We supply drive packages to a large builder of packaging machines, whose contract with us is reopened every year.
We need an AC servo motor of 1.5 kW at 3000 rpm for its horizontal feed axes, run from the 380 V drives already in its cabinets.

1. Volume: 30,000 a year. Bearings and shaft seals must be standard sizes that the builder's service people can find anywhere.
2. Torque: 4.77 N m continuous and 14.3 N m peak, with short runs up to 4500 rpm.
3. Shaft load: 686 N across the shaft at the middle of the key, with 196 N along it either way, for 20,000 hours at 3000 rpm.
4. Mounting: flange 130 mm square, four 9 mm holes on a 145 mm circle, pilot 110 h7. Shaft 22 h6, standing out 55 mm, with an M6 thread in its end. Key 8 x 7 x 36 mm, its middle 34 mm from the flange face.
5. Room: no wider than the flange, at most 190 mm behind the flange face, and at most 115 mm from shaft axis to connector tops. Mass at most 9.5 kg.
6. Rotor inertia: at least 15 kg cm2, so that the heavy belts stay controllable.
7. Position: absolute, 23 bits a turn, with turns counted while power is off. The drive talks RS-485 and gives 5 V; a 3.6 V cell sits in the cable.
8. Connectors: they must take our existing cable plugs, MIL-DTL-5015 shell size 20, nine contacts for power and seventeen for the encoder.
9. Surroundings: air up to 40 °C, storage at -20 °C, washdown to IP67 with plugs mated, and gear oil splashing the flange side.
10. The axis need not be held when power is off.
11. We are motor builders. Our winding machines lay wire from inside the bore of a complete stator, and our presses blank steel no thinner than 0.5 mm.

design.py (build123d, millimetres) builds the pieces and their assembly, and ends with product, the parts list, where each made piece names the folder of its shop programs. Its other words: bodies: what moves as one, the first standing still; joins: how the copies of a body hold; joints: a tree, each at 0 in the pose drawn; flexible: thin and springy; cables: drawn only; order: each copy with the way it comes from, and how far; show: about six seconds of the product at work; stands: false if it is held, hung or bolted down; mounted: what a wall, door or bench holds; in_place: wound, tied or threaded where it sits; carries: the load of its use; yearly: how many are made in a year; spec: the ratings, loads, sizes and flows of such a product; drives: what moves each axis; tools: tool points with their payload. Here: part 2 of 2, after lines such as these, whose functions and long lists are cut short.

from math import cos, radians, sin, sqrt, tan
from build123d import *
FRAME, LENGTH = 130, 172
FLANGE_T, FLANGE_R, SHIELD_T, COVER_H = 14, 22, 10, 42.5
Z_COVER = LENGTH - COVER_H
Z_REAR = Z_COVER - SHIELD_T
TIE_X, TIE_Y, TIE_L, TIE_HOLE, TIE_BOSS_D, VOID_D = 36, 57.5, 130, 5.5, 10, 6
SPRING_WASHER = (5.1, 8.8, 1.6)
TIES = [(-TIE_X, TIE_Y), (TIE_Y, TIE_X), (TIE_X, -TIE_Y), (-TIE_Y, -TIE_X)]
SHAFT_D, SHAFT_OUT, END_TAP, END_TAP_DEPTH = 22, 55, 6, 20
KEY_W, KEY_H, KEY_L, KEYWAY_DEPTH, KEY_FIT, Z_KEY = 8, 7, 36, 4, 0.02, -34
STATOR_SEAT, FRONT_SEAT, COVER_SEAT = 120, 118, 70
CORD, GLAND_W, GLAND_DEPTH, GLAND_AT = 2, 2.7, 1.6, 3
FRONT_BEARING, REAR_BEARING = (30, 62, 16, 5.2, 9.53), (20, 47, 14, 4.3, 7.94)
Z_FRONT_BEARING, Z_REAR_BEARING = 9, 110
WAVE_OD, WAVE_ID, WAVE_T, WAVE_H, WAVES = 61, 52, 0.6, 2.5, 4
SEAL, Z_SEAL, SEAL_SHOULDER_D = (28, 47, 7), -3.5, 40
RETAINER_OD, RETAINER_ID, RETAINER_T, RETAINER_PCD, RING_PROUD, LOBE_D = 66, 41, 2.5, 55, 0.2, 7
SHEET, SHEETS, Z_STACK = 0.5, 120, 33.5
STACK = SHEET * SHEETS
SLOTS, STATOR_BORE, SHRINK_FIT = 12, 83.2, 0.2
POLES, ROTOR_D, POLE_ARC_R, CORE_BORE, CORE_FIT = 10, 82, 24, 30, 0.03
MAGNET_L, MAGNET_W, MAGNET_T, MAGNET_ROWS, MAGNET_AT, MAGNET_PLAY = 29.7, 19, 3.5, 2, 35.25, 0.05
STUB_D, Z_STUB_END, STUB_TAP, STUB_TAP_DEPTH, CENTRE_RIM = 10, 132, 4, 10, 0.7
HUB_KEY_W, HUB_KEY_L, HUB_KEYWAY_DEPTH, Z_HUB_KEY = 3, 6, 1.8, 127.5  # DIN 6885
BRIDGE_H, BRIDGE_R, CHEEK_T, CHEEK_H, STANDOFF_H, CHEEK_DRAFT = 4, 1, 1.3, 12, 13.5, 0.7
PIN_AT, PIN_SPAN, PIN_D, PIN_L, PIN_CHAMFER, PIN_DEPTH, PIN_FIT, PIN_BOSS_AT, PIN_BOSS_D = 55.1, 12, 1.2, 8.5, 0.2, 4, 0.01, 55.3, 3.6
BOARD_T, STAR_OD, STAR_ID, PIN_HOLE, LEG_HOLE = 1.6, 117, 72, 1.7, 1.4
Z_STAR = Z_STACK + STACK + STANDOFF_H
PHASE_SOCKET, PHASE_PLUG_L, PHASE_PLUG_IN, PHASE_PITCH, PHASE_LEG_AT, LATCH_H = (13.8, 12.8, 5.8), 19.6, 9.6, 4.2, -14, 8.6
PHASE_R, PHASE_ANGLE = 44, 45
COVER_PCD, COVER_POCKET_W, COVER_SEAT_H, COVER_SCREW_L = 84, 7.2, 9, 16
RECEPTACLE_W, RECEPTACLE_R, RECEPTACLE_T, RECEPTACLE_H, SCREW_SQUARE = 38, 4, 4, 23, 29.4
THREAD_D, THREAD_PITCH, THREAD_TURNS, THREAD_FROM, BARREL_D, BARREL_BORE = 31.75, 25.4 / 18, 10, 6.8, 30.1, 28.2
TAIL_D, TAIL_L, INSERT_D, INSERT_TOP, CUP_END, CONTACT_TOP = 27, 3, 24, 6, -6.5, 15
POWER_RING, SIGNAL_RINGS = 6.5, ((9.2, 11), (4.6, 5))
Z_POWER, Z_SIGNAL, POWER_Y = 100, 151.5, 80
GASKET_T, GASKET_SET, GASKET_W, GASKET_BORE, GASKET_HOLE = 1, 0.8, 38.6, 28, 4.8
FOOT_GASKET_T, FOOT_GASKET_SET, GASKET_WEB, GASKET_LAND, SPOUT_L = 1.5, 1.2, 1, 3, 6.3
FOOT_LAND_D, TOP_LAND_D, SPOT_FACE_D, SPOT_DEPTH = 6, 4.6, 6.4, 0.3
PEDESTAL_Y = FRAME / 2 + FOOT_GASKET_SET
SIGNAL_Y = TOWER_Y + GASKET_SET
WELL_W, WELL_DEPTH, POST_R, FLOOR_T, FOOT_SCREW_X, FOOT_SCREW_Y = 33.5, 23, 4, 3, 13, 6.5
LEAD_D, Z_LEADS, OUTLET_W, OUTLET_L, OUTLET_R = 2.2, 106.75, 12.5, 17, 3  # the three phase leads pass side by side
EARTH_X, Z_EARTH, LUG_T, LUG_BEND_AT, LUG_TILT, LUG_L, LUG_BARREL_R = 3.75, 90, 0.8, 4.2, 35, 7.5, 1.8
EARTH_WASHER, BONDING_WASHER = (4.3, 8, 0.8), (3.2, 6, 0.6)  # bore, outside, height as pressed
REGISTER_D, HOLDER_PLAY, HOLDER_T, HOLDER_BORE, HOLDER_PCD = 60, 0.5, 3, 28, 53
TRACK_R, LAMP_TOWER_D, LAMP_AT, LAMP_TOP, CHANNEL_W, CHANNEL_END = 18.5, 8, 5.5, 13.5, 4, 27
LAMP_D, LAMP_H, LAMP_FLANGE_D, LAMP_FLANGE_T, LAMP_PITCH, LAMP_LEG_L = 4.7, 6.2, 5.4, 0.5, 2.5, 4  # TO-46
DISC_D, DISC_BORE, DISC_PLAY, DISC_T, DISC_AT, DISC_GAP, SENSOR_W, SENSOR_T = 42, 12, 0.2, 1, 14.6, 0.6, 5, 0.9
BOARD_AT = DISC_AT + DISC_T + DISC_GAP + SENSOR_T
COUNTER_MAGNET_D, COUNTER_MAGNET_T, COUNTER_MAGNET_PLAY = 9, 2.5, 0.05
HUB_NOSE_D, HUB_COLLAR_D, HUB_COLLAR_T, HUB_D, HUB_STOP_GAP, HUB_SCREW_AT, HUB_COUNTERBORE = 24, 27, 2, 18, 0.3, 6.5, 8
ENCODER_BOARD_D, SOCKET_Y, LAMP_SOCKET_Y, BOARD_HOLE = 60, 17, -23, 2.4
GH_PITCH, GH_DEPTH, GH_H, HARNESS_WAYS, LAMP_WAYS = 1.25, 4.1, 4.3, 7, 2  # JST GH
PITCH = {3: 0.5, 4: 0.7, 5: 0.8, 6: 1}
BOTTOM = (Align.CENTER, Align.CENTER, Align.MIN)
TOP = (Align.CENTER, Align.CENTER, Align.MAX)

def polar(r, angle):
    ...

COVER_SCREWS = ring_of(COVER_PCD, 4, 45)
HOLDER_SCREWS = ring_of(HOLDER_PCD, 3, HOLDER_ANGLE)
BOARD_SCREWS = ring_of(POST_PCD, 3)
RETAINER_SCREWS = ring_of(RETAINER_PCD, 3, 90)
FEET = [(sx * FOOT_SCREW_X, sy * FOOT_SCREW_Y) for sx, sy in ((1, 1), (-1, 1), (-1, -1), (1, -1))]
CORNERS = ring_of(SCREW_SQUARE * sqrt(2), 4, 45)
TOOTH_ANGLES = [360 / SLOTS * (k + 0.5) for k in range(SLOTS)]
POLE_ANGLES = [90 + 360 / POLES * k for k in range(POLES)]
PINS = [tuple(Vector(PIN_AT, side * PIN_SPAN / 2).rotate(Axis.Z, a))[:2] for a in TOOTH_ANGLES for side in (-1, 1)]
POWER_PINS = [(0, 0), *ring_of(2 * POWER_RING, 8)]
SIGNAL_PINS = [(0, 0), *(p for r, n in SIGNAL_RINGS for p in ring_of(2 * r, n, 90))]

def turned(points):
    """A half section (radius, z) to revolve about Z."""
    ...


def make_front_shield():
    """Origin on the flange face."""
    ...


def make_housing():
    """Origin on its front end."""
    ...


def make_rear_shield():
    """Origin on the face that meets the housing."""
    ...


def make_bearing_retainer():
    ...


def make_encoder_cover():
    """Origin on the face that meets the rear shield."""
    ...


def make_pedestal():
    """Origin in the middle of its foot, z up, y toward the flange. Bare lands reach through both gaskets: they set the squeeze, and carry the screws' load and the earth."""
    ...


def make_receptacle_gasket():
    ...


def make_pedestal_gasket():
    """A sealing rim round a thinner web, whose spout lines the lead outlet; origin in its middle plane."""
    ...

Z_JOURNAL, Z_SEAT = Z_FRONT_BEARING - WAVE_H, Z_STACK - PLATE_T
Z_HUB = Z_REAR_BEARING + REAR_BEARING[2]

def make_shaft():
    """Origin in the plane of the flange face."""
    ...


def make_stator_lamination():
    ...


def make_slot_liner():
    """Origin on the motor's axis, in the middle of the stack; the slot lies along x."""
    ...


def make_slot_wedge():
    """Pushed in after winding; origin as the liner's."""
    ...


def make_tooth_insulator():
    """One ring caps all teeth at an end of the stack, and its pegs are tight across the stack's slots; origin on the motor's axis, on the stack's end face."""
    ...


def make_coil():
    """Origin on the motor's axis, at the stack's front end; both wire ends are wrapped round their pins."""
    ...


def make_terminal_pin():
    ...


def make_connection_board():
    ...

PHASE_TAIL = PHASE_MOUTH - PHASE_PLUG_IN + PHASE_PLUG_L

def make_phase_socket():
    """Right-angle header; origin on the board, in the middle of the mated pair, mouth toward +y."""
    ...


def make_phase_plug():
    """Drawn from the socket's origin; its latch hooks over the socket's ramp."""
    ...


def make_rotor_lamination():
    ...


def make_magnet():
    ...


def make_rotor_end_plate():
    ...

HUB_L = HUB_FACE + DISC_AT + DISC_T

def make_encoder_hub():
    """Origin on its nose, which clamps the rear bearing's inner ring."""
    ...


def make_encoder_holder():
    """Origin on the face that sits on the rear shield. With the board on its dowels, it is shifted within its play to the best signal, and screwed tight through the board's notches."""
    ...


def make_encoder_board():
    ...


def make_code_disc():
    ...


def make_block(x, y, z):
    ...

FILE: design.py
def make_counter_magnet():
    with BuildPart() as magnet:
        Cylinder(COUNTER_MAGNET_D / 2, COUNTER_MAGNET_T, align=BOTTOM)
    return magnet.part


def make_lamp():
    """A metal can with a collimating lens."""
    with BuildPart() as lamp:
        Cylinder(LAMP_D / 2, LAMP_H, align=BOTTOM)
        fillet(lamp.edges().sort_by(Axis.Z)[-1], LAMP_D / 3)
        Cylinder(LAMP_FLANGE_D / 2, LAMP_FLANGE_T, align=BOTTOM)
        with GridLocations(LAMP_PITCH, 0, 2, 1):
            Box(0.5, 0.5, LAMP_LEG_L, align=TOP)
    return lamp.part


def make_gh_socket(ways):
    """JST GH side-entry header; its mouth faces +y."""
    w = GH_PITCH * (ways + 1.2)
    with BuildPart() as socket:
        Box(w + 3, GH_DEPTH, GH_H, align=BOTTOM)
        with Locations((0, 0.6, 0.6)):
            Box(w, GH_DEPTH, GH_H - 1.5, align=BOTTOM, mode=Mode.SUBTRACT)
        with Locations((0, 0.6, GH_H - 1)):
            Box(0.4 * w, GH_DEPTH, 1, align=BOTTOM, mode=Mode.SUBTRACT)
    return socket.part


def make_gh_plug(ways):
    """Drawn from the socket's origin; the rib on top keys it."""
    w = GH_PITCH * (ways + 1.2)
    with BuildPart() as plug:
        with Locations((0, 1.6, 0.6)):
            Box(w, GH_DEPTH + 2, GH_H - 1.5, align=BOTTOM)
        with Locations((0, 1.6, GH_H - 1)):
            Box(0.4 * w - 0.1, GH_DEPTH + 2, 1, align=BOTTOM)
    return plug.part


def make_receptacle_shell():
    """Origin under its flange, polarising key toward +y."""
    major, minor = THREAD_D / 2, BARREL_D / 2
    crests = [(r, THREAD_FROM + THREAD_PITCH * (k + f)) for k in range(THREAD_TURNS) for r, f in ((minor, 0.06), (major, 0.43), (major, 0.57), (minor, 0.94))]
    with BuildPart() as shell:
        with BuildSketch():
            RectangleRounded(RECEPTACLE_W, RECEPTACLE_W, RECEPTACLE_R)
            with Locations(*CORNERS):
                Circle(3.2 / 2, mode=Mode.SUBTRACT)
        extrude(amount=RECEPTACLE_T)
        chamfer(shell.faces().sort_by(Axis.Z)[-1].outer_wire().edges(), 0.3)
        revolve(turned([(0, -TAIL_L), (TAIL_D / 2, -TAIL_L), (TAIL_D / 2, RECEPTACLE_T), (minor + 0.6, RECEPTACLE_T), (minor, RECEPTACLE_T + 0.6), *crests,
                        (minor, RECEPTACLE_H - 0.3), (minor - 0.3, RECEPTACLE_H), (0, RECEPTACLE_H)]), Axis.Z)
        with Locations((0, 0, RECEPTACLE_H)):
            CounterBoreHole(INSERT_D / 2, BARREL_BORE / 2, RECEPTACLE_H - INSERT_TOP)
        with BuildSketch(Plane.XY.offset(INSERT_TOP)):
            with Locations((0, BARREL_BORE / 2 - 0.4)):
                RectangleRounded(2, 2, 0.6)
        extrude(amount=RECEPTACLE_H - INSERT_TOP - 1.5)
    return shell.part


def make_insert(pins, d):
    with BuildPart() as insert:
        with BuildSketch(Plane.XY.offset(-TAIL_L)):
            Circle(INSERT_D / 2)
            with Locations(*pins):
                Circle(d / 2, mode=Mode.SUBTRACT)
        extrude(amount=TAIL_L + INSERT_TOP)
    return insert.part


def make_contact(d):
    """A pin with a round nose above the insert, and a solder cup below it."""
    with BuildPart() as contact:
        with Locations((0, 0, CUP_END)):
            Cylinder(d / 2, CONTACT_TOP - CUP_END, align=BOTTOM)
        fillet(contact.edges().sort_by(Axis.Z)[-1], 0.4 * d)
    return contact.part


LUG_TONGUE = Plane((LUG_BEND_AT, 0, 0), x_dir=(cos(radians(LUG_TILT)), 0, sin(radians(LUG_TILT))), z_dir=(-sin(radians(LUG_TILT)), 0, cos(radians(LUG_TILT))))


def make_earth_lug():
    """M4 ring terminal; its tongue lies toward +x, and is bent up."""
    with BuildPart() as lug:
        with BuildSketch():
            Circle(4)
            Rectangle(LUG_BEND_AT, 3, align=(Align.MIN, Align.CENTER))
            Circle(4.3 / 2, mode=Mode.SUBTRACT)
        extrude(amount=LUG_T)
        with BuildSketch(LUG_TONGUE):
            Rectangle(LUG_L - 3, 3, align=(Align.MIN, Align.CENTER))
        extrude(amount=LUG_T)
        with Locations(LUG_TONGUE), Locations(Pos(LUG_L, 0, LUG_BARREL_R + 0.1) * Rot(0, 90, 0)):
            Cylinder(LUG_BARREL_R, 4.5, align=TOP)
            Cylinder(LUG_BARREL_R - LUG_T, 4.5, align=TOP, mode=Mode.SUBTRACT)
    return lug.part


def make_serrated_washer(bore, outside, height):
    """DIN 6798 A, as pressed; its teeth cut through paint and plating, and lock the screw."""
    with BuildPart() as washer:
        with BuildSketch():
            Circle(outside / 2)
            Circle(bore / 2, mode=Mode.SUBTRACT)
            with PolarLocations(outside / 2, 11):
                Rectangle(outside / 4, outside / 20, mode=Mode.SUBTRACT)
        extrude(amount=height)
    return washer.part


def make_spring_washer(bore, outside, height):
    """DIN 7980, pressed flat."""
    with BuildPart() as washer:
        with BuildSketch():
            Circle(outside / 2)
            Circle(bore / 2, mode=Mode.SUBTRACT)
            Rectangle(outside, 0.5, align=(Align.MIN, Align.CENTER), mode=Mode.SUBTRACT)
        extrude(amount=height)
    return washer.part


def make_inner_ring(bore, outside, width, wall, ball):
    with BuildPart() as ring:
        Cylinder(bore / 2 + wall, width, align=BOTTOM)
        Hole(bore / 2)
        chamfer(ring.edges().filter_by(GeomType.CIRCLE).group_by(SortBy.RADIUS)[0], 0.6)
        with Locations((0, 0, width / 2)):
            Torus((bore + outside) / 4, ball / 2 + 0.02, mode=Mode.SUBTRACT)
    return ring.part


def make_outer_ring(bore, outside, width, wall, ball):
    r0, r1, r2 = bore / 2 + wall + 0.05, outside / 2 - 3.5, outside / 2
    with BuildPart() as ring:
        revolve(turned([(r0, 0.3), (r1, 0.3), (r1, 0), (r2 - 0.6, 0), (r2, 0.6), (r2, width - 0.6), (r2 - 0.6, width), (r1, width), (r1, width - 0.3), (r0, width - 0.3)]), Axis.Z)
        with Locations((0, 0, width / 2)):
            Torus((bore + outside) / 4, ball / 2)
    return ring.part


def make_wave_washer():
    """Four waves, free height 3.8, 118 N/mm: it preloads both bearings with about 155 N."""
    swing, steps = (WAVE_H - WAVE_T) / 2 + 0.1, 12 * WAVES
    wave = lambda d, half: Edge.make_spline([(*polar(d / 2, 360 / steps * k), (WAVE_H - WAVE_T) / 2 + swing * cos(radians(360 * WAVES / steps * k)))
                                             for k in range(half * steps // 2, (half + 1) * steps // 2 + 1)], tangents=[(0, (-1) ** half, 0), (0, -(-1) ** half, 0)])
    with BuildPart() as washer:
        for half in (0, 1):
            add(Solid.extrude(Face.make_surface_from_curves(wave(WAVE_ID, half), wave(WAVE_OD, half)), (0, 0, WAVE_T)))
    return washer.part


def make_oil_seal():
    """DIN 3760 form AS, from its closed back; the main lip faces the machine's oil. Both lips press on the shaft, the rubber rim in its bore."""
    r, rim, w = SEAL[0] / 2, SEAL[1] / 2 + 0.1, SEAL[2]
    with BuildPart() as seal:
        revolve(turned([(r - 0.05, 0.3), (r + 1.2, 0), (rim - 0.4, 0), (rim, 0.8), (rim, w - 0.8), (rim - 0.4, w), (rim - 2, w), (rim - 2, 1.8), (r + 2.4, 1.8), (r + 2.2, 3.4),
                        (r + 3.2, 4.2), (r + 3.2, 6), (r + 0.9, 6), (r - 0.2, 4.8), (r + 1, 2.8), (r + 1, 1.3)]), Axis.Z)
    return seal.part


def make_o_ring(seat):
    """Drawn as stretched into its gland, where it is squeezed by a fifth."""
    with BuildPart() as ring:
        Torus((seat - GLAND_DEPTH) / 2, CORD / 2)
    return ring.part


def make_key(width, height, length):
    with BuildPart() as key:
        with BuildSketch():
            SlotOverall(length, width, rotation=90)
        extrude(amount=height)
        chamfer(key.edges().group_by(Axis.Z)[-1] + key.edges().group_by(Axis.Z)[0], 0.3)
    return key.part


def make_cap_screw(d, length):
    head, socket = {3: (5.5, 2.5), 4: (7, 3), 5: (8.5, 4)}[d]
    tip = 0.12 * d
    with BuildPart() as screw:
        revolve(turned([(0, -length), (d / 2 - tip, -length), (d / 2, tip - length), (d / 2, 0), (head / 2, 0), (head / 2, 0.9 * d), (0.45 * head, d), (0, d)]), Axis.Z)
        with BuildSketch(Plane.XY.offset(d)):
            RegularPolygon(socket / 2, 6, major_radius=False)
        extrude(amount=-0.55 * d, mode=Mode.SUBTRACT)
        # the socket's mouth is countersunk, and its floor a cone
        with Locations((0, 0, d)):
            Cone(0, 0.65 * socket, 0.65 * socket, align=TOP, mode=Mode.SUBTRACT)
        with Locations((0, 0, 0.45 * d)):
            Cone(0, 0.48 * socket, 0.2 * socket, align=TOP, mode=Mode.SUBTRACT)
    return screw.part


def make_body_screw():
    with BuildPart() as screw:
        add(make_cap_screw(5, TIE_L))
        with BuildSketch(Plane.XY.offset(0.6)):
            with PolarLocations(4.3, 30):
                Rectangle(0.35, 0.35, rotation=45)
        extrude(amount=4.4, mode=Mode.SUBTRACT)
    return screw.part


def make_pan_screw(d, length):
    head, high, tip = {2.2: (4.2, 1.8, 0.9), 3: (5.6, 2.4, 0.36), 4: (8, 3.1, 0.48)}[d]
    with BuildPart() as screw:
        Cylinder(head / 2, high, align=BOTTOM)
        fillet(screw.edges().sort_by(Axis.Z)[-1], 0.55 * high)
        Cylinder(d / 2, length, align=TOP)
        chamfer(screw.edges().sort_by(Axis.Z)[0], tip)
        with Locations((0, 0, high)):
            Box(0.52 * head, 0.13 * head, 0.6 * high, align=TOP, mode=Mode.SUBTRACT)
            Box(0.13 * head, 0.52 * head, 0.6 * high, align=TOP, mode=Mode.SUBTRACT)
    return screw.part


MOTOR = Pos(0, Z_COVER, FRAME / 2) * Rot(90, 0, 0)
UPRIGHT = Rot(-90, 0, 0)


def on_axis(z, angle=0):
    return MOTOR * Pos(0, 0, z) * Rot(0, 0, angle)


def on_top(y, z):
    return MOTOR * Pos(0, y, z) * UPRIGHT


if __name__ == "__main__":
    stator_lamination, rotor_lamination = make_stator_lamination(), make_rotor_lamination()
    liner, wedge, insulator, coil, pin, magnet = make_slot_liner(), make_slot_wedge(), make_tooth_insulator(), make_coil(), make_terminal_pin(), make_magnet()
    end_plate, gasket, shell = make_rotor_end_plate(), make_receptacle_gasket(), make_receptacle_shell()
    power_contact, signal_contact = make_contact(2.4), make_contact(1.6)
    body_screw, cover_screw = make_body_screw(), make_cap_screw(3, COVER_SCREW_L)
    pedestal_screw, holder_screw, retainer_screw = make_cap_screw(3, 10), make_cap_screw(3, 8), make_cap_screw(3, 8)
    body_washer, bonding_washer = make_spring_washer(*SPRING_WASHER), make_serrated_washer(*BONDING_WASHER)
    receptacle_screw, board_screw = make_pan_screw(3, 10), make_pan_screw(2.2, 6.5)
    power, signal = on_top(POWER_Y, Z_POWER), on_top(SIGNAL_Y, Z_SIGNAL)
    earth = on_top(FRAME / 2, Z_EARTH) * Pos(EARTH_X, 0) * Rot(0, 0, 180)
    spot_faces = on_top(PEDESTAL_Y + FLOOR_T - SPOT_DEPTH, Z_POWER)
    retainer = on_axis(Z_REAR_BEARING - RETAINER_T)
    phase_socket = on_axis(Z_STAR + BOARD_T, PHASE_ANGLE) * Pos(PHASE_R, 0)
    encoder = on_axis(Z_COVER)
    socket = encoder * Pos(0, SOCKET_Y, BOARD_AT + BOARD_T)
    lamp_socket = encoder * Pos(0, LAMP_SOCKET_Y, BOARD_AT + BOARD_T) * Rot(0, 0, 180)
    assembly = Compound(children=[
        on_axis(FLANGE_T) * make_housing(),  # Housing-1
        on_axis(0) * make_front_shield(),  # Front shield-1
        on_axis(Z_REAR) * make_rear_shield(),  # Rear shield-1
        encoder * make_encoder_cover(),  # Encoder cover-1
        *[encoder * Pos(x, y) * body_washer for x, y in TIES],  # Body washer
        *[encoder * Pos(x, y, SPRING_WASHER[2]) * body_screw for x, y in TIES],  # Body screw
        *[encoder * Pos(x, y, COVER_SEAT_H) * cover_screw for x, y in COVER_SCREWS],  # Cover screw
        on_axis(FLANGE_T + GLAND_AT) * make_o_ring(FRONT_SEAT),  # Front O-ring-1
        on_axis(Z_REAR - GLAND_AT) * make_o_ring(STATOR_SEAT),  # Rear O-ring-1
        on_axis(Z_COVER + GLAND_AT) * make_o_ring(COVER_SEAT),  # Cover O-ring-1
        on_axis(Z_SEAL + SEAL[2]) * Rot(180, 0, 0) * make_oil_seal(),  # Oil seal-1
        on_axis(Z_FRONT_BEARING - WAVE_H) * make_wave_washer(),  # Wave washer-1
        on_axis(Z_FRONT_BEARING) * make_outer_ring(*FRONT_BEARING),  # Front bearing outer ring-1
        on_axis(Z_FRONT_BEARING) * make_inner_ring(*FRONT_BEARING),  # Front bearing inner ring-1
        on_axis(Z_REAR_BEARING) * make_outer_ring(*REAR_BEARING),  # Rear bearing outer ring-1
        on_axis(Z_REAR_BEARING) * make_inner_ring(*REAR_BEARING),  # Rear bearing inner ring-1
        retainer * make_bearing_retainer(),  # Bearing retainer-1
        *[retainer * Pos(x, y) * Rot(180, 0, 0) * retainer_screw for x, y in RETAINER_SCREWS],  # Retainer screw
        *[on_axis(Z_STACK + SHEET * k) * stator_lamination for k in range(SHEETS)],  # Stator lamination
        *[on_axis(Z_STACK + STACK / 2, a + 180 / SLOTS) * liner for a in TOOTH_ANGLES],  # Slot liner
        *[on_axis(Z_STACK + STACK / 2, a + 180 / SLOTS) * wedge for a in TOOTH_ANGLES],  # Slot wedge
        on_axis(Z_STACK + STACK) * insulator,  # Tooth insulator-1
        on_axis(Z_STACK) * Rot(180, 0, 0) * insulator,  # Tooth insulator-2
        *[on_axis(Z_STACK, a) * coil for a in TOOTH_ANGLES],  # Coil
        *[on_axis(Z_STACK + STACK + CHEEK_H - PIN_DEPTH) * Pos(x, y) * pin for x, y in PINS],  # Terminal pin
        on_axis(Z_STAR) * make_connection_board(),  # Connection board-1
        phase_socket * make_phase_socket(),  # Phase socket-1
        phase_socket * make_phase_plug(),  # Phase plug-1
        on_axis(0) * make_shaft(),  # Shaft-1
        on_top(SHAFT_D / 2 - KEYWAY_DEPTH, Z_KEY) * make_key(KEY_W, KEY_H, KEY_L),  # Key-1
        on_top(STUB_D / 2 - HUB_KEYWAY_DEPTH, Z_HUB_KEY) * make_key(HUB_KEY_W, HUB_KEY_W, HUB_KEY_L),  # Hub key-1
        *[on_axis(z) * end_plate for z in (Z_SEAT, Z_STACK + STACK)],  # Rotor end plate
        *[on_axis(Z_STACK + SHEET * k) * rotor_lamination for k in range(SHEETS)],  # Rotor lamination
        *[on_axis(Z_STACK + MAGNET_L * row, a) * Pos(MAGNET_AT, 0) * magnet for row in range(MAGNET_ROWS) for a in POLE_ANGLES],  # Magnet
        on_axis(Z_HUB) * make_encoder_hub(),  # Encoder hub-1
        encoder * Pos(0, 0, HUB_SCREW_AT) * make_cap_screw(4, 12),  # Hub screw-1
        encoder * Pos(0, 0, DISC_AT) * make_code_disc(),  # Code disc-1
        on_axis(Z_HUB + HUB_L - COUNTER_MAGNET_T) * make_counter_magnet(),  # Counter magnet-1
        encoder * make_encoder_holder(),  # Encoder holder-1
        *[encoder * Pos(x, y, HOLDER_T) * holder_screw for x, y in HOLDER_SCREWS],  # Holder screw
        encoder * Pos(0, -TRACK_R, LAMP_AT) * make_lamp(),  # Encoder LED-1
        encoder * Pos(0, -TRACK_R, BOARD_AT - SENSOR_T) * make_block(SENSOR_W, SENSOR_W, SENSOR_T),  # Photodiode array-1
        encoder * Pos(0, 0, BOARD_AT) * make_encoder_board(),  # Encoder board-1
        *[encoder * Pos(x, y, BOARD_AT + BOARD_T) * board_screw for x, y in BOARD_SCREWS],  # Board screw
        socket * make_gh_socket(HARNESS_WAYS),  # Encoder socket-1
        socket * make_gh_plug(HARNESS_WAYS),  # Encoder plug-1
        lamp_socket * make_gh_socket(LAMP_WAYS),  # Lamp socket-1
        lamp_socket * make_gh_plug(LAMP_WAYS),  # Lamp plug-1
        on_top(PEDESTAL_Y - FOOT_GASKET_SET / 2, Z_POWER) * make_pedestal_gasket(),  # Pedestal gasket-1
        on_top(PEDESTAL_Y, Z_POWER) * make_pedestal(),  # Pedestal-1
        *[spot_faces * Pos(x, y) * bonding_washer for x, y in FEET],  # Bonding washer
        *[spot_faces * Pos(x, y, BONDING_WASHER[2]) * pedestal_screw for x, y in FEET],  # Pedestal screw
        earth * make_serrated_washer(*EARTH_WASHER),  # Earth washer-1
        earth * Pos(0, 0, EARTH_WASHER[2]) * make_earth_lug(),  # Earth lug-1
        earth * Pos(0, 0, EARTH_WASHER[2] + LUG_T) * make_pan_screw(4, 6),  # Earth screw-1
        *[place * Pos(0, 0, -GASKET_SET / 2) * gasket for place in (power, signal)],  # Receptacle gasket
        power * shell,  # Power receptacle-1
        power * make_insert(POWER_PINS, 2.4),  # Power insert-1
        *[power * Pos(x, y) * power_contact for x, y in POWER_PINS],  # Power contact
        signal * shell,  # Encoder receptacle-1
        signal * make_insert(SIGNAL_PINS, 1.6),  # Signal insert-1
        *[signal * Pos(x, y) * signal_contact for x, y in SIGNAL_PINS],  # Signal contact
        *[power * Pos(x, y, RECEPTACLE_T) * bonding_washer for x, y in CORNERS],  # Bonding washer
        *[power * Pos(x, y, RECEPTACLE_T + BONDING_WASHER[2]) * receptacle_screw for x, y in CORNERS],  # Receptacle screw
        *[signal * Pos(x, y, RECEPTACLE_T) * receptacle_screw for x, y in CORNERS],  # Receptacle screw
    ])


def point(x, y, z):
    """A point of the motor's frame in the product's."""
    return [x, Z_COVER - z, FRAME / 2 + y]


def way(x, y, z):
    return [x, -z, y]


def copies(name, last, first=1):
    return [f"{name}-{k}" for k in range(first, last + 1)]


def put(names, side, travel):
    return {"put": [names] if isinstance(names, str) else names, "from": side, "travel": travel}


def thread(d, start, end, male=False):
    return {"male": male, "d": d, "pitch": PITCH[d], "from": list(start), "to": list(end)}


REAR, FRONT, ABOVE = way(0, 0, 1), way(0, 0, -1), way(0, 1, 0)
STATOR_SHEETS, ROTOR_SHEETS = copies("Stator lamination", SHEETS), copies("Rotor lamination", SHEETS)
MAGNETS = copies("Magnet", POLES * MAGNET_ROWS)
POWER_UNIT = ["Power receptacle-1", "Power insert-1", *copies("Power contact", len(POWER_PINS))]
SIGNAL_UNIT = ["Encoder receptacle-1", "Signal insert-1", *copies("Signal contact", len(SIGNAL_PINS))]
POWER_NAME = "MS3102E20-18P sealed box receptacle, IP67 mated, 9 contacts, 500 V 23 A"
SIGNAL_NAME = "MS3102E20-29P sealed box receptacle, IP67 mated, 17 contacts"
PHASE_NAME = "Mini-Fit Plus connector pair, 3 ways in a row, keyed and latched, right-angle header, 600 V 13 A"
BLACK, OLIVE = "#1b1a19 paint", "#5c6a26 paint"

# Leads. The phase leads are too short to reach the rotor; earth lead and harness have the slack to lift their receptacle or cover clear
LEAD_BEND, LEAD_TURN_Y, Z_PAST_BOARD = 8, 57, 110.5
EARTH_LOOP_R, EARTH_LOOP_Y, EARTH_CONTACT = 11.5, 74.8, 135
Z_PLUG, PLUG_TAIL, HARNESS_BEND, HARNESS_END, LAMP_BEND = Z_COVER + BOARD_AT + BOARD_T + 2, GH_DEPTH / 2 + 2.6, 3.6, -18, 3.3
Y_PLUG = SOCKET_Y + PLUG_TAIL
CONTACT_LETTERS = "ABCDEFGHJKL"
HARNESS = {"G": "red", "H": "black", "A": "blue", "B": "#8040a0", "E": "#7a4a20", "F": "white", "J": "grey"}


def cable(d, colour, *stations):
    """Stations are (point, direction) in the motor's frame."""
    return {"d": d, "finish": f"{colour} plastic", "through": [["frame", point(*at), way(*along)] for at, along in stations]}


def phase_lead(k, colour):
    """From its solder cup through the spout, and along the connection board to its way of the plug; k is 1, 0 or -1 for contacts B, I and F."""
    z, turn = Z_STAR + BOARD_T + PHASE_SOCKET[2] / 2, LEAD_BEND + PHASE_PITCH
    tail = Vector(PHASE_R + k * PHASE_PITCH, PHASE_TAIL, z).rotate(Axis.Z, PHASE_ANGLE)
    return cable(LEAD_D, colour,
                 ((k * POWER_RING, POWER_Y + CUP_END, Z_POWER), (0, -1, 0)),
                 ((k * (POWER_RING + PHASE_PITCH) / 2, FRAME / 2, (Z_POWER + Z_PAST_BOARD) / 2), (-0.2 * k, -1, 1.6)),
                 ((k * PHASE_PITCH, LEAD_TURN_Y, Z_PAST_BOARD), (0, -1, 0.1)),
                 ((turn, LEAD_TURN_Y - turn + k * PHASE_PITCH, z), (1, -0.1, 0)),
                 (tail, (*polar(1, PHASE_ANGLE - 90), 0)))


def earth_lead():
    """From the lug once round the solder cups to contact G. Seen from the mating face with the key up, H is on top and A to G follow clockwise."""
    barrel = LUG_TONGUE.from_local_coords((LUG_L, 0, LUG_BARREL_R + 0.1))
    r, y, (gx, gz) = EARTH_LOOP_R, EARTH_LOOP_Y, polar(POWER_RING, EARTH_CONTACT)
    return cable(LEAD_D, "#9ac020",
                 ((EARTH_X - barrel.X, FRAME / 2 + EARTH_WASHER[2] + barrel.Z, Z_EARTH), (*polar(1, 180 - LUG_TILT), 0.2)),
                 ((-r, y, Z_POWER), (0, 0, 1)), ((0, y, Z_POWER + r), (1, 0, 0)), ((r, y, Z_POWER), (0, 0, -1)),
                 ((3.5, y - 2.6, Z_POWER - 7.8), (-1, -0.2, 0)), ((gx, POWER_Y + CUP_END, Z_POWER - gz), (-0.7, 0.6, 0.4)))


def harness_wire(k, letter):
    """From way k + 1 of the plug, in a loop behind the encoder board, to its contact; way 1 lies at +x, and the letters run clockwise from the key."""
    x, b = GH_PITCH * ((HARNESS_WAYS - 1) / 2 - k), HARNESS_BEND
    cx, cy = SIGNAL_PINS[1 + -CONTACT_LETTERS.index(letter) % len(CONTACT_LETTERS)]
    return cable(0.9, HARNESS[letter],
                 ((x, Y_PLUG, Z_PLUG), (0, 1, 0)), ((x, Y_PLUG + b, Z_PLUG + b), (0, 0, 1)), ((x, Y_PLUG, Z_PLUG + 2 * b), (0, -1, 0)),
                 ((x, HARNESS_END, Z_PLUG + 2 * b), (0, -1, 0)), ((x, HARNESS_END - b, Z_PLUG + 3 * b), (0, 0, 1)), ((x, HARNESS_END, Z_PLUG + 4 * b), (0, 1, 0)),
                 ((x, Y_PLUG, Z_PLUG + 3.4 * b - cy / 4), (0, 1, 0)), ((cx, SIGNAL_Y + CUP_END, Z_SIGNAL - cy), (0, 1, 0)))


def lamp_lead(side, colour):
    """From a leg of the lamp under the shroud, and round the board's edge to its plug; the cathode goes to way 1, at -x."""
    leg, x, z, tail, b = side * LAMP_PITCH / 2, side * GH_PITCH / 2, Z_COVER + LAMP_AT - LAMP_LEG_L, LAMP_SOCKET_Y - PLUG_TAIL, LAMP_BEND
    return cable(0.7, colour, ((leg, -TRACK_R, z), (0, -1, 0)), ((leg, b - CHANNEL_END, z), (0, -1, 0)), ((leg, -CHANNEL_END, z + b), (0, 0, 1)),
                 ((x, tail - b, Z_PLUG - b), (0, 0, 1)), ((x, tail, Z_PLUG), (0, 1, 0)))


product = {
    "name": "AC servo motor, 1.5 kW, 130 mm flange",
    "yearly": 30000,
    "pieces": {
        "Housing": {"folder": "housing", "material": "aluminium 6063-T6", "finish": BLACK},
        "Front shield": {"folder": "front_shield", "material": "aluminium A380", "finish": BLACK},
        "Rear shield": {"folder": "rear_shield", "material": "aluminium A380", "finish": BLACK},
        "Encoder cover": {"folder": "encoder_cover", "material": "aluminium A380", "finish": "#2e2f32 paint"},
        "Pedestal": {"folder": "pedestal", "material": "aluminium A380", "finish": "#2e2f32 paint"},
        "Shaft": {"folder": "shaft", "material": "steel C45", "finish": "steel"},
        "Stator lamination": {"folder": "stator_lamination", "material": "electrical steel M400-50A", "finish": "steel"},
        "Rotor lamination": {"folder": "rotor_lamination", "material": "electrical steel M400-50A", "finish": "steel"},
        "Rotor end plate": {"folder": "rotor_end_plate", "material": "stainless steel 304", "finish": "stainless steel"},
        "Slot liner": {"folder": "slot_liner", "material": "PET", "finish": "white plastic", "flexible": True},
        "Slot wedge": {"folder": "slot_wedge", "material": "PET", "finish": "white plastic"},
        "Bearing retainer": {"folder": "bearing_retainer", "material": "mild steel S235", "finish": "zinc steel"},
        "Tooth insulator": {"folder": "tooth_insulator", "material": "PBT-GF30 V0", "finish": "black plastic"},
        "Terminal pin": {"folder": "terminal_pin", "material": "brass C260", "finish": "tin"},
        "Connection board": {"folder": "connection_board", "material": "FR4", "finish": "green plastic"},
        "Encoder hub": {"folder": "encoder_hub", "material": "aluminium 6061-T6", "finish": "aluminium"},
        "Encoder holder": {"folder": "encoder_holder", "material": "PPS-GF40", "finish": "black plastic"},
        "Encoder board": {"folder": "encoder_board", "material": "FR4", "finish": "green plastic"},
        "Receptacle gasket": {"folder": "receptacle_gasket", "material": "rubber NBR", "finish": "black rubber"},
        "Pedestal gasket": {"folder": "pedestal_gasket", "material": "rubber NBR", "finish": "black rubber"},
        "Coil": {"bought": "enamelled copper winding wire 0.75 mm, class 180, 76 turns of the motor winding", "material": "copper", "finish": "copper", "grams": 54},
        "Magnet": {"bought": "NdFeB block magnet N42SH 29.7 x 19 x 3.5, nickel plated", "material": "neodymium", "finish": "nickel", "grams": 15},
        "Front bearing outer ring": {"bought": "sealed deep-groove ball bearing 6206, 30 x 62 x 16", "material": "bearing steel 100Cr6", "finish": "steel", "grams": 128},
        "Front bearing inner ring": {"bought": "sealed deep-groove ball bearing 6206, 30 x 62 x 16", "material": "bearing steel 100Cr6", "finish": "steel", "grams": 72},
        "Rear bearing outer ring": {"bought": "BEARING 6204", "grams": 70},
        "Rear bearing inner ring": {"bought": "BEARING 6204", "grams": 36},
        "Wave washer": {"bought": "wave spring washer 61 x 52 x 0.6, four waves, preload for a 62 mm bearing", "material": "spring steel", "finish": "blackened steel", "grams": 3.8, "flexible": True},
        "Oil seal": {"bought": "rotary shaft seal DIN 3760 AS 28 x 47 x 7", "material": "rubber NBR", "finish": "black rubber", "grams": 14},
        "Front O-ring": {"bought": "ORING 114x2", "material": "rubber NBR"},
        "Rear O-ring": {"bought": "ORING 116x2", "material": "rubber NBR"},
        "Cover O-ring": {"bought": "ORING 66x2", "material": "rubber NBR"},
        "Key": {"bought": "parallel key DIN 6885 A 8 x 7 x 36", "material": "steel C45", "finish": "steel", "grams": 15},
        "Hub key": {"bought": "parallel key DIN 6885 A 3 x 3 x 6", "material": "steel C45", "finish": "steel", "grams": 0.4},

        "Body screw": {"bought": "long socket cap screw M5 x 130, class 12.9, knurled head", "material": "alloy steel 42CrMo4", "finish": "blackened steel", "grams": 22,
                       "threads": [thread(5, (0, 0, 22 - TIE_L), (0, 0, -TIE_L), male=True)]},
        "Body washer": {"bought": "spring lock washer DIN 7980 5", "material": "spring steel", "finish": "blackened steel", "grams": 0.5},
        "Retainer screw": {"bought": "ISO4762 M3x8"},
        "Cover screw": {"bought": "ISO4762 M3x16", "finish": "blackened steel"},
        "Pedestal screw": {"bought": "ISO4762 M3x10"},
        "Holder screw": {"bought": "ISO4762 M3x8"},
        "Hub screw": {"bought": "ISO4762 M4x12"},
        "Board screw": {"bought": "TAPPING 2.2x6.5"},
        "Earth screw": {"bought": "ISO7045 M4x6"},
        "Earth washer": {"bought": "serrated lock washer DIN 6798 A 4.3", "material": "spring steel", "finish": "zinc steel", "grams": 0.2},
        "Bonding washer": {"bought": "serrated lock washer DIN 6798 A 3.2", "material": "stainless spring steel 301", "finish": "stainless steel", "grams": 0.1},
        "Receptacle screw": {"bought": "ISO7045 M3x10", "finish": "stainless steel"},
        "Earth lug": {"bought": "crimp ring terminal M4, 1.5 mm2", "material": "copper", "finish": "tin", "grams": 0.7},
        "Phase socket": {"bought": PHASE_NAME, "material": "PA6 V0", "finish": "#e8e0c8 plastic", "grams": 1.8},
        "Phase plug": {"bought": PHASE_NAME, "material": "PA6 V0", "finish": "white plastic", "grams": 1.4},
        "Code disc": {"bought": "glass code disc 42 x 12 x 1, chrome nonius tracks of 1024, 1023 and 992 periods", "material": "glass", "finish": "clear", "grams": 3.2},
        "Counter magnet": {"bought": "NdFeB disc magnet N35SH 9 x 2.5, magnetised across its diameter", "material": "neodymium", "finish": "nickel", "grams": 1.2},
        "Encoder LED": {"bought": "infrared point-source encoder LED, TO-46 can with collimating lens, 1.5 V 20 mA", "material": "glass", "finish": "clear", "grams": 0.3},
        "Photodiode array": {"bought": "phased photodiode array for nonius encoders, with light control, optoQFN32 5 x 5, 5 V", "material": "glass", "finish": "black plastic", "grams": 0.06},
        "Lamp socket": {"bought": "JST GH connector pair, 2 ways, side entry", "material": "PA6", "finish": "#e8e0c8 plastic", "grams": 0.12},
        "Lamp plug": {"bought": "JST GH connector pair, 2 ways, side entry", "material": "PA6", "finish": "white plastic", "grams": 0.08},
        "Encoder socket": {"bought": "JST GH connector pair, 7 ways, side entry", "material": "PA6", "finish": "#e8e0c8 plastic", "grams": 0.3},
        "Encoder plug": {"bought": "JST GH connector pair, 7 ways, side entry", "material": "PA6", "finish": "white plastic", "grams": 0.2},
        "Power receptacle": {"bought": POWER_NAME, "material": "aluminium", "finish": OLIVE, "grams": 20},
        "Power insert": {"bought": POWER_NAME, "material": "rubber CR", "finish": "black rubber", "grams": 6},
        "Power contact": {"bought": POWER_NAME, "material": "brass", "finish": "gold", "grams": 0.8},
        "Encoder receptacle": {"bought": SIGNAL_NAME, "material": "aluminium", "finish": OLIVE, "grams": 20},
        "Signal insert": {"bought": SIGNAL_NAME, "material": "rubber CR", "finish": "black rubber", "grams": 6},
        "Signal contact": {"bought": SIGNAL_NAME, "material": "brass", "finish": "gold", "grams": 0.4},
    },
    "bodies": {
        "frame": ["Housing-1"],
        "rotor": ["Shaft-1", "Key-1", *copies("Rotor end plate", 2), *ROTOR_SHEETS, *MAGNETS, "Front bearing inner ring-1", "Rear bearing inner ring-1",
                  "Encoder hub-1", "Hub key-1", "Hub screw-1", "Code disc-1", "Counter magnet-1"],
    },
    "joins": [
        # the sheets are bonded by their varnish
        *[[a, b, "glue"] for stack in (STATOR_SHEETS, ROTOR_SHEETS) for a, b in zip(stack, stack[1:])],
        # the stator is shrunk into the heated housing and the end plates onto the shaft
        *[[sheet, "Housing-1", "press"] for sheet in STATOR_SHEETS],
        *[[sheet, "Shaft-1", "press"] for sheet in ROTOR_SHEETS + copies("Rotor end plate", 2)],
        *[[name, ROTOR_SHEETS[SHEETS // MAGNET_ROWS * (k // POLES) + 1], "glue"] for k, name in enumerate(MAGNETS)],
        *[[f"Slot liner-{k + 1}", f"{name}-{k + 1}", "glue"] for k in range(SLOTS) for name in ("Coil", "Slot wedge")],
        *[[coil, ring, "tie"] for coil in copies("Coil", SLOTS) for ring in copies("Tooth insulator", 2)],
        ["Tooth insulator-1", STATOR_SHEETS[-1], "press"],
        ["Tooth insulator-2", STATOR_SHEETS[0], "press"],
        *[join for k in range(2 * SLOTS) for join in (
            [f"Terminal pin-{k + 1}", "Tooth insulator-1", "press"],
            [f"Terminal pin-{k + 1}", f"Coil-{k // 2 + 1}", "solder"],
            [f"Terminal pin-{k + 1}", "Connection board-1", "solder"])],
        ["Front bearing inner ring-1", "Shaft-1", "press"],
        ["Rear bearing inner ring-1", "Shaft-1", "press"],
        # the glue only fills the seat against creep; the retainer takes the thrust
        ["Rear bearing outer ring-1", "Rear shield-1", "glue"],
        ["Oil seal-1", "Front shield-1", "press"],
        ["Key-1", "Shaft-1", "press"],
        ["Hub key-1", "Shaft-1", "press"],
        # screws in metal that have no lock washer are set with medium thread locker; only the one that turns is listed
        ["Hub screw-1", "Shaft-1", "glue"],
        ["Code disc-1", "Encoder hub-1", "glue"],
        ["Encoder LED-1", "Encoder holder-1", "glue"],
        ["Counter magnet-1", "Encoder hub-1", "glue"],
        ["Photodiode array-1", "Encoder board-1", "solder"],
        ["Encoder socket-1", "Encoder board-1", "solder"],
        ["Lamp socket-1", "Encoder board-1", "solder"],
        ["Phase socket-1", "Connection board-1", "solder"],
        ["Phase plug-1", "Phase socket-1", "snap"],
    ],
    "joints": [{"name": "shaft", "type": "hinge", "on": "frame", "moves": "rotor", "at": point(0, 0, Z_FRONT_BEARING), "axis": FRONT}],
    "drives": [{"joint": "shaft", "by": ["Coil-1", "Magnet-1"], "rated": 4.77, "peak": 14.3, "speed": 18000, "brake": False}],
    "tools": [{"on": "Shaft-1", "at": point(0, 0, Z_KEY), "payload_kg": 70}],
    # Power: the drive gives three phases, up to 380 V, 4.1 A rated and 13 A peak, on contacts B, I and F; 1.5 mm2 leads with sleeved cups take them to the phase plug on the connection board.
    # Earth: contact G, a 1.5 mm2 lead, the lug on the housing. The shields lie on its bare end faces. Pedestal and power receptacle lie on bare lands, and each has four dry screws with serrated washers.
    # Encoder: 5 V, 0.15 A at most, on G and H, RS-485 on A and B, screen on J; on E and F 3.6 V, 10 uA from the cell in the cable, for the turn counter alone. The harness takes them to ways 1 to 7 of the encoder board.
    # LED: 20 mA at most from the array's light control, on two leads and a plug. There is no brake or fan; fuses, overload protection and safe torque off are the drive's.
    "cables": [
        *[phase_lead(k, colour) for k, colour in zip((1, 0, -1), ("red", "white", "blue"))],
        earth_lead(),
        *[harness_wire(k, letter) for k, letter in enumerate(HARNESS)],
        lamp_lead(-1, "black"),
        lamp_lead(1, "red"),
    ],
    "order": [
        put("Housing-1", ABOVE, 10),
        {"group": "stator", "steps": [
            *[put(sheet, REAR, 5) for sheet in STATOR_SHEETS],
            put("Tooth insulator-1", REAR, 10),
            put("Tooth insulator-2", FRONT, 10),
            put(copies("Slot liner", SLOTS), REAR, 78),
            put(copies("Terminal pin", 2 * SLOTS), REAR, 10),
            {"put": copies("Coil", SLOTS), "in_place": "wound"},
            put(copies("Slot wedge", SLOTS), REAR, 85),
            {"group": "star", "steps": [put("Connection board-1", REAR, 10), put("Phase socket-1", REAR, 10)]},
            put("@star", REAR, 10)]},
        put("@stator", REAR, 110),
        put("Pedestal gasket-1", ABOVE, 10),
        put("Pedestal-1", ABOVE, 10),
        put(copies("Bonding washer", 4), ABOVE, 20),
        put(copies("Pedestal screw", 4), ABOVE, 25),
        put("Earth washer-1", ABOVE, 20),
        put("Earth lug-1", ABOVE, 20),
        put("Earth screw-1", ABOVE, 25),
        put("Receptacle gasket-1", ABOVE, 10),
        # the phase plug comes with its leads and stays inside: their bare ends go from the open rear end out through spout and gasket
        # while the plug hangs under the spout, they and the earth lead reach the cups of the lifted receptacle, and are soldered and sleeved; the plug is pushed home last
        put(POWER_UNIT, ABOVE, 15),
        put(copies("Bonding washer", 8, 5), ABOVE, 25),
        put(copies("Receptacle screw", 4), ABOVE, 35),
        {"put": ["Phase plug-1"], "path": [way(*polar(PHASE_PLUG_IN + 1, PHASE_ANGLE + 90), 0), way(0, 0, 20)]},
        {"group": "rear end", "steps": [
            put("Rear shield-1", REAR, 10),
            put(["Rear bearing inner ring-1", "Rear bearing outer ring-1"], FRONT, 20),
            put("Bearing retainer-1", FRONT, 10),
            put(copies("Retainer screw", 3), FRONT, 15),
            put("Rear O-ring-1", FRONT, 20),
            put("Cover O-ring-1", REAR, 15)]},
        put("@rear end", REAR, 20),
        # the core is stacked and bonded on a mandrel, takes a row of blank magnets from each end, and goes on the shaft warm, in one stroke
        {"group": "rotor core", "steps": [*[put(sheet, REAR, 5) for sheet in ROTOR_SHEETS], put(MAGNETS[:POLES], FRONT, 31), put(MAGNETS[POLES:], REAR, 31)]},
        # the end plates go on at 300 C
        {"group": "rotor", "steps": [
            put("Shaft-1", REAR, 10),
            put("Rotor end plate-1", REAR, 110),
            put("@rotor core", REAR, 100),
            put("Rotor end plate-2", REAR, 45),
            put(["Front bearing inner ring-1", "Front bearing outer ring-1"], FRONT, 85),
            put("Hub key-1", ABOVE, 15)]},
        # the rotor is led between centres and pressed into the rear bearing, whose inner ring a sleeve backs through the shield's lip
        put("@rotor", FRONT, 125),
        {"group": "front end", "steps": [put("Front shield-1", FRONT, 10), put("Front O-ring-1", REAR, 15), put("Wave washer-1", REAR, 25)]},
        put("@front end", FRONT, 85),
        put(copies("Body washer", 4), REAR, 10),
        put(copies("Body screw", 4), REAR, 135),
        put("Oil seal-1", FRONT, 65),
        {"group": "lamp holder", "steps": [put("Encoder holder-1", REAR, 10), put("Encoder LED-1", FRONT, 15)]},
        put("@lamp holder", REAR, 15),
        put("Encoder hub-1", REAR, 30),
        put("Hub screw-1", REAR, 30),
        put("Counter magnet-1", REAR, 10),
        # the disc is centred by its tracks on the turning shaft, to 0.003 (35 arc seconds), before its glue is cured
        put("Code disc-1", REAR, 10),
        {"group": "board", "steps": [put("Encoder board-1", REAR, 10), put("Photodiode array-1", FRONT, 5), put(["Encoder socket-1", "Lamp socket-1"], REAR, 10)]},
        put("@board", REAR, 10),
        put(copies("Board screw", 3), REAR, 15),
        put("Lamp plug-1", way(0, -1, 0), 10),
        # the read head is aligned with its signal live, and then screwed tight
        put(copies("Holder screw", 3), REAR, 30),
        # the plug comes on the cover's harness, and is pushed in just before the cover closes
        put("Encoder plug-1", ABOVE, 15),
        {"group": "cover", "steps": [
            put("Encoder cover-1", REAR, 10),
            put("Receptacle gasket-2", ABOVE, 10),
            put(SIGNAL_UNIT, ABOVE, 15),
            put(copies("Receptacle screw", 8, 5), ABOVE, 35)]},
        put("@cover", REAR, 30),
        put(copies("Cover screw", 4), REAR, 55),
        put("Key-1", ABOVE, 15),
    ],
    "show": [
        {"move": {"shaft": 90}, "seconds": 0.7},
        {"move": {"shaft": 180}, "seconds": 0.7},
        {"move": {"shaft": 360}, "seconds": 0.9},
        {"move": {"shaft": 0}, "seconds": 1.2},
        {"move": {"shaft": 1440}, "seconds": 2.5, "steady": True},
    ],
    "stands": False,
    "mounted": ["Front shield-1"],
    "carries": [{"on": ["Shaft-1"], "newtons": 686}],
    "spec": {
        "size": [FRAME, LENGTH + SHAFT_OUT, FRAME / 2 + POWER_Y + RECEPTACLE_H],
        "grams": 8500,
        "volts": 380, "watts": 1500, "ip": 67,
        "mates": [["Front shield-1", "PCD 145"], ["Shaft-1", "M6"]],
        "loads": [
            {"on": "Shaft-1", "newtons": 686, "way": way(0, -1, 0), "at": point(0, 0, Z_KEY)},
            {"on": "Shaft-1", "newtons": 196, "way": REAR, "at": point(0, 0, -SHAFT_OUT)},
            {"on": "Shaft-1", "newtons": 196, "way": FRONT, "at": point(0, 0, -SHAFT_OUT)},
            {"joint": "shaft", "newton_metres": 14.3},
        ],
    },
}
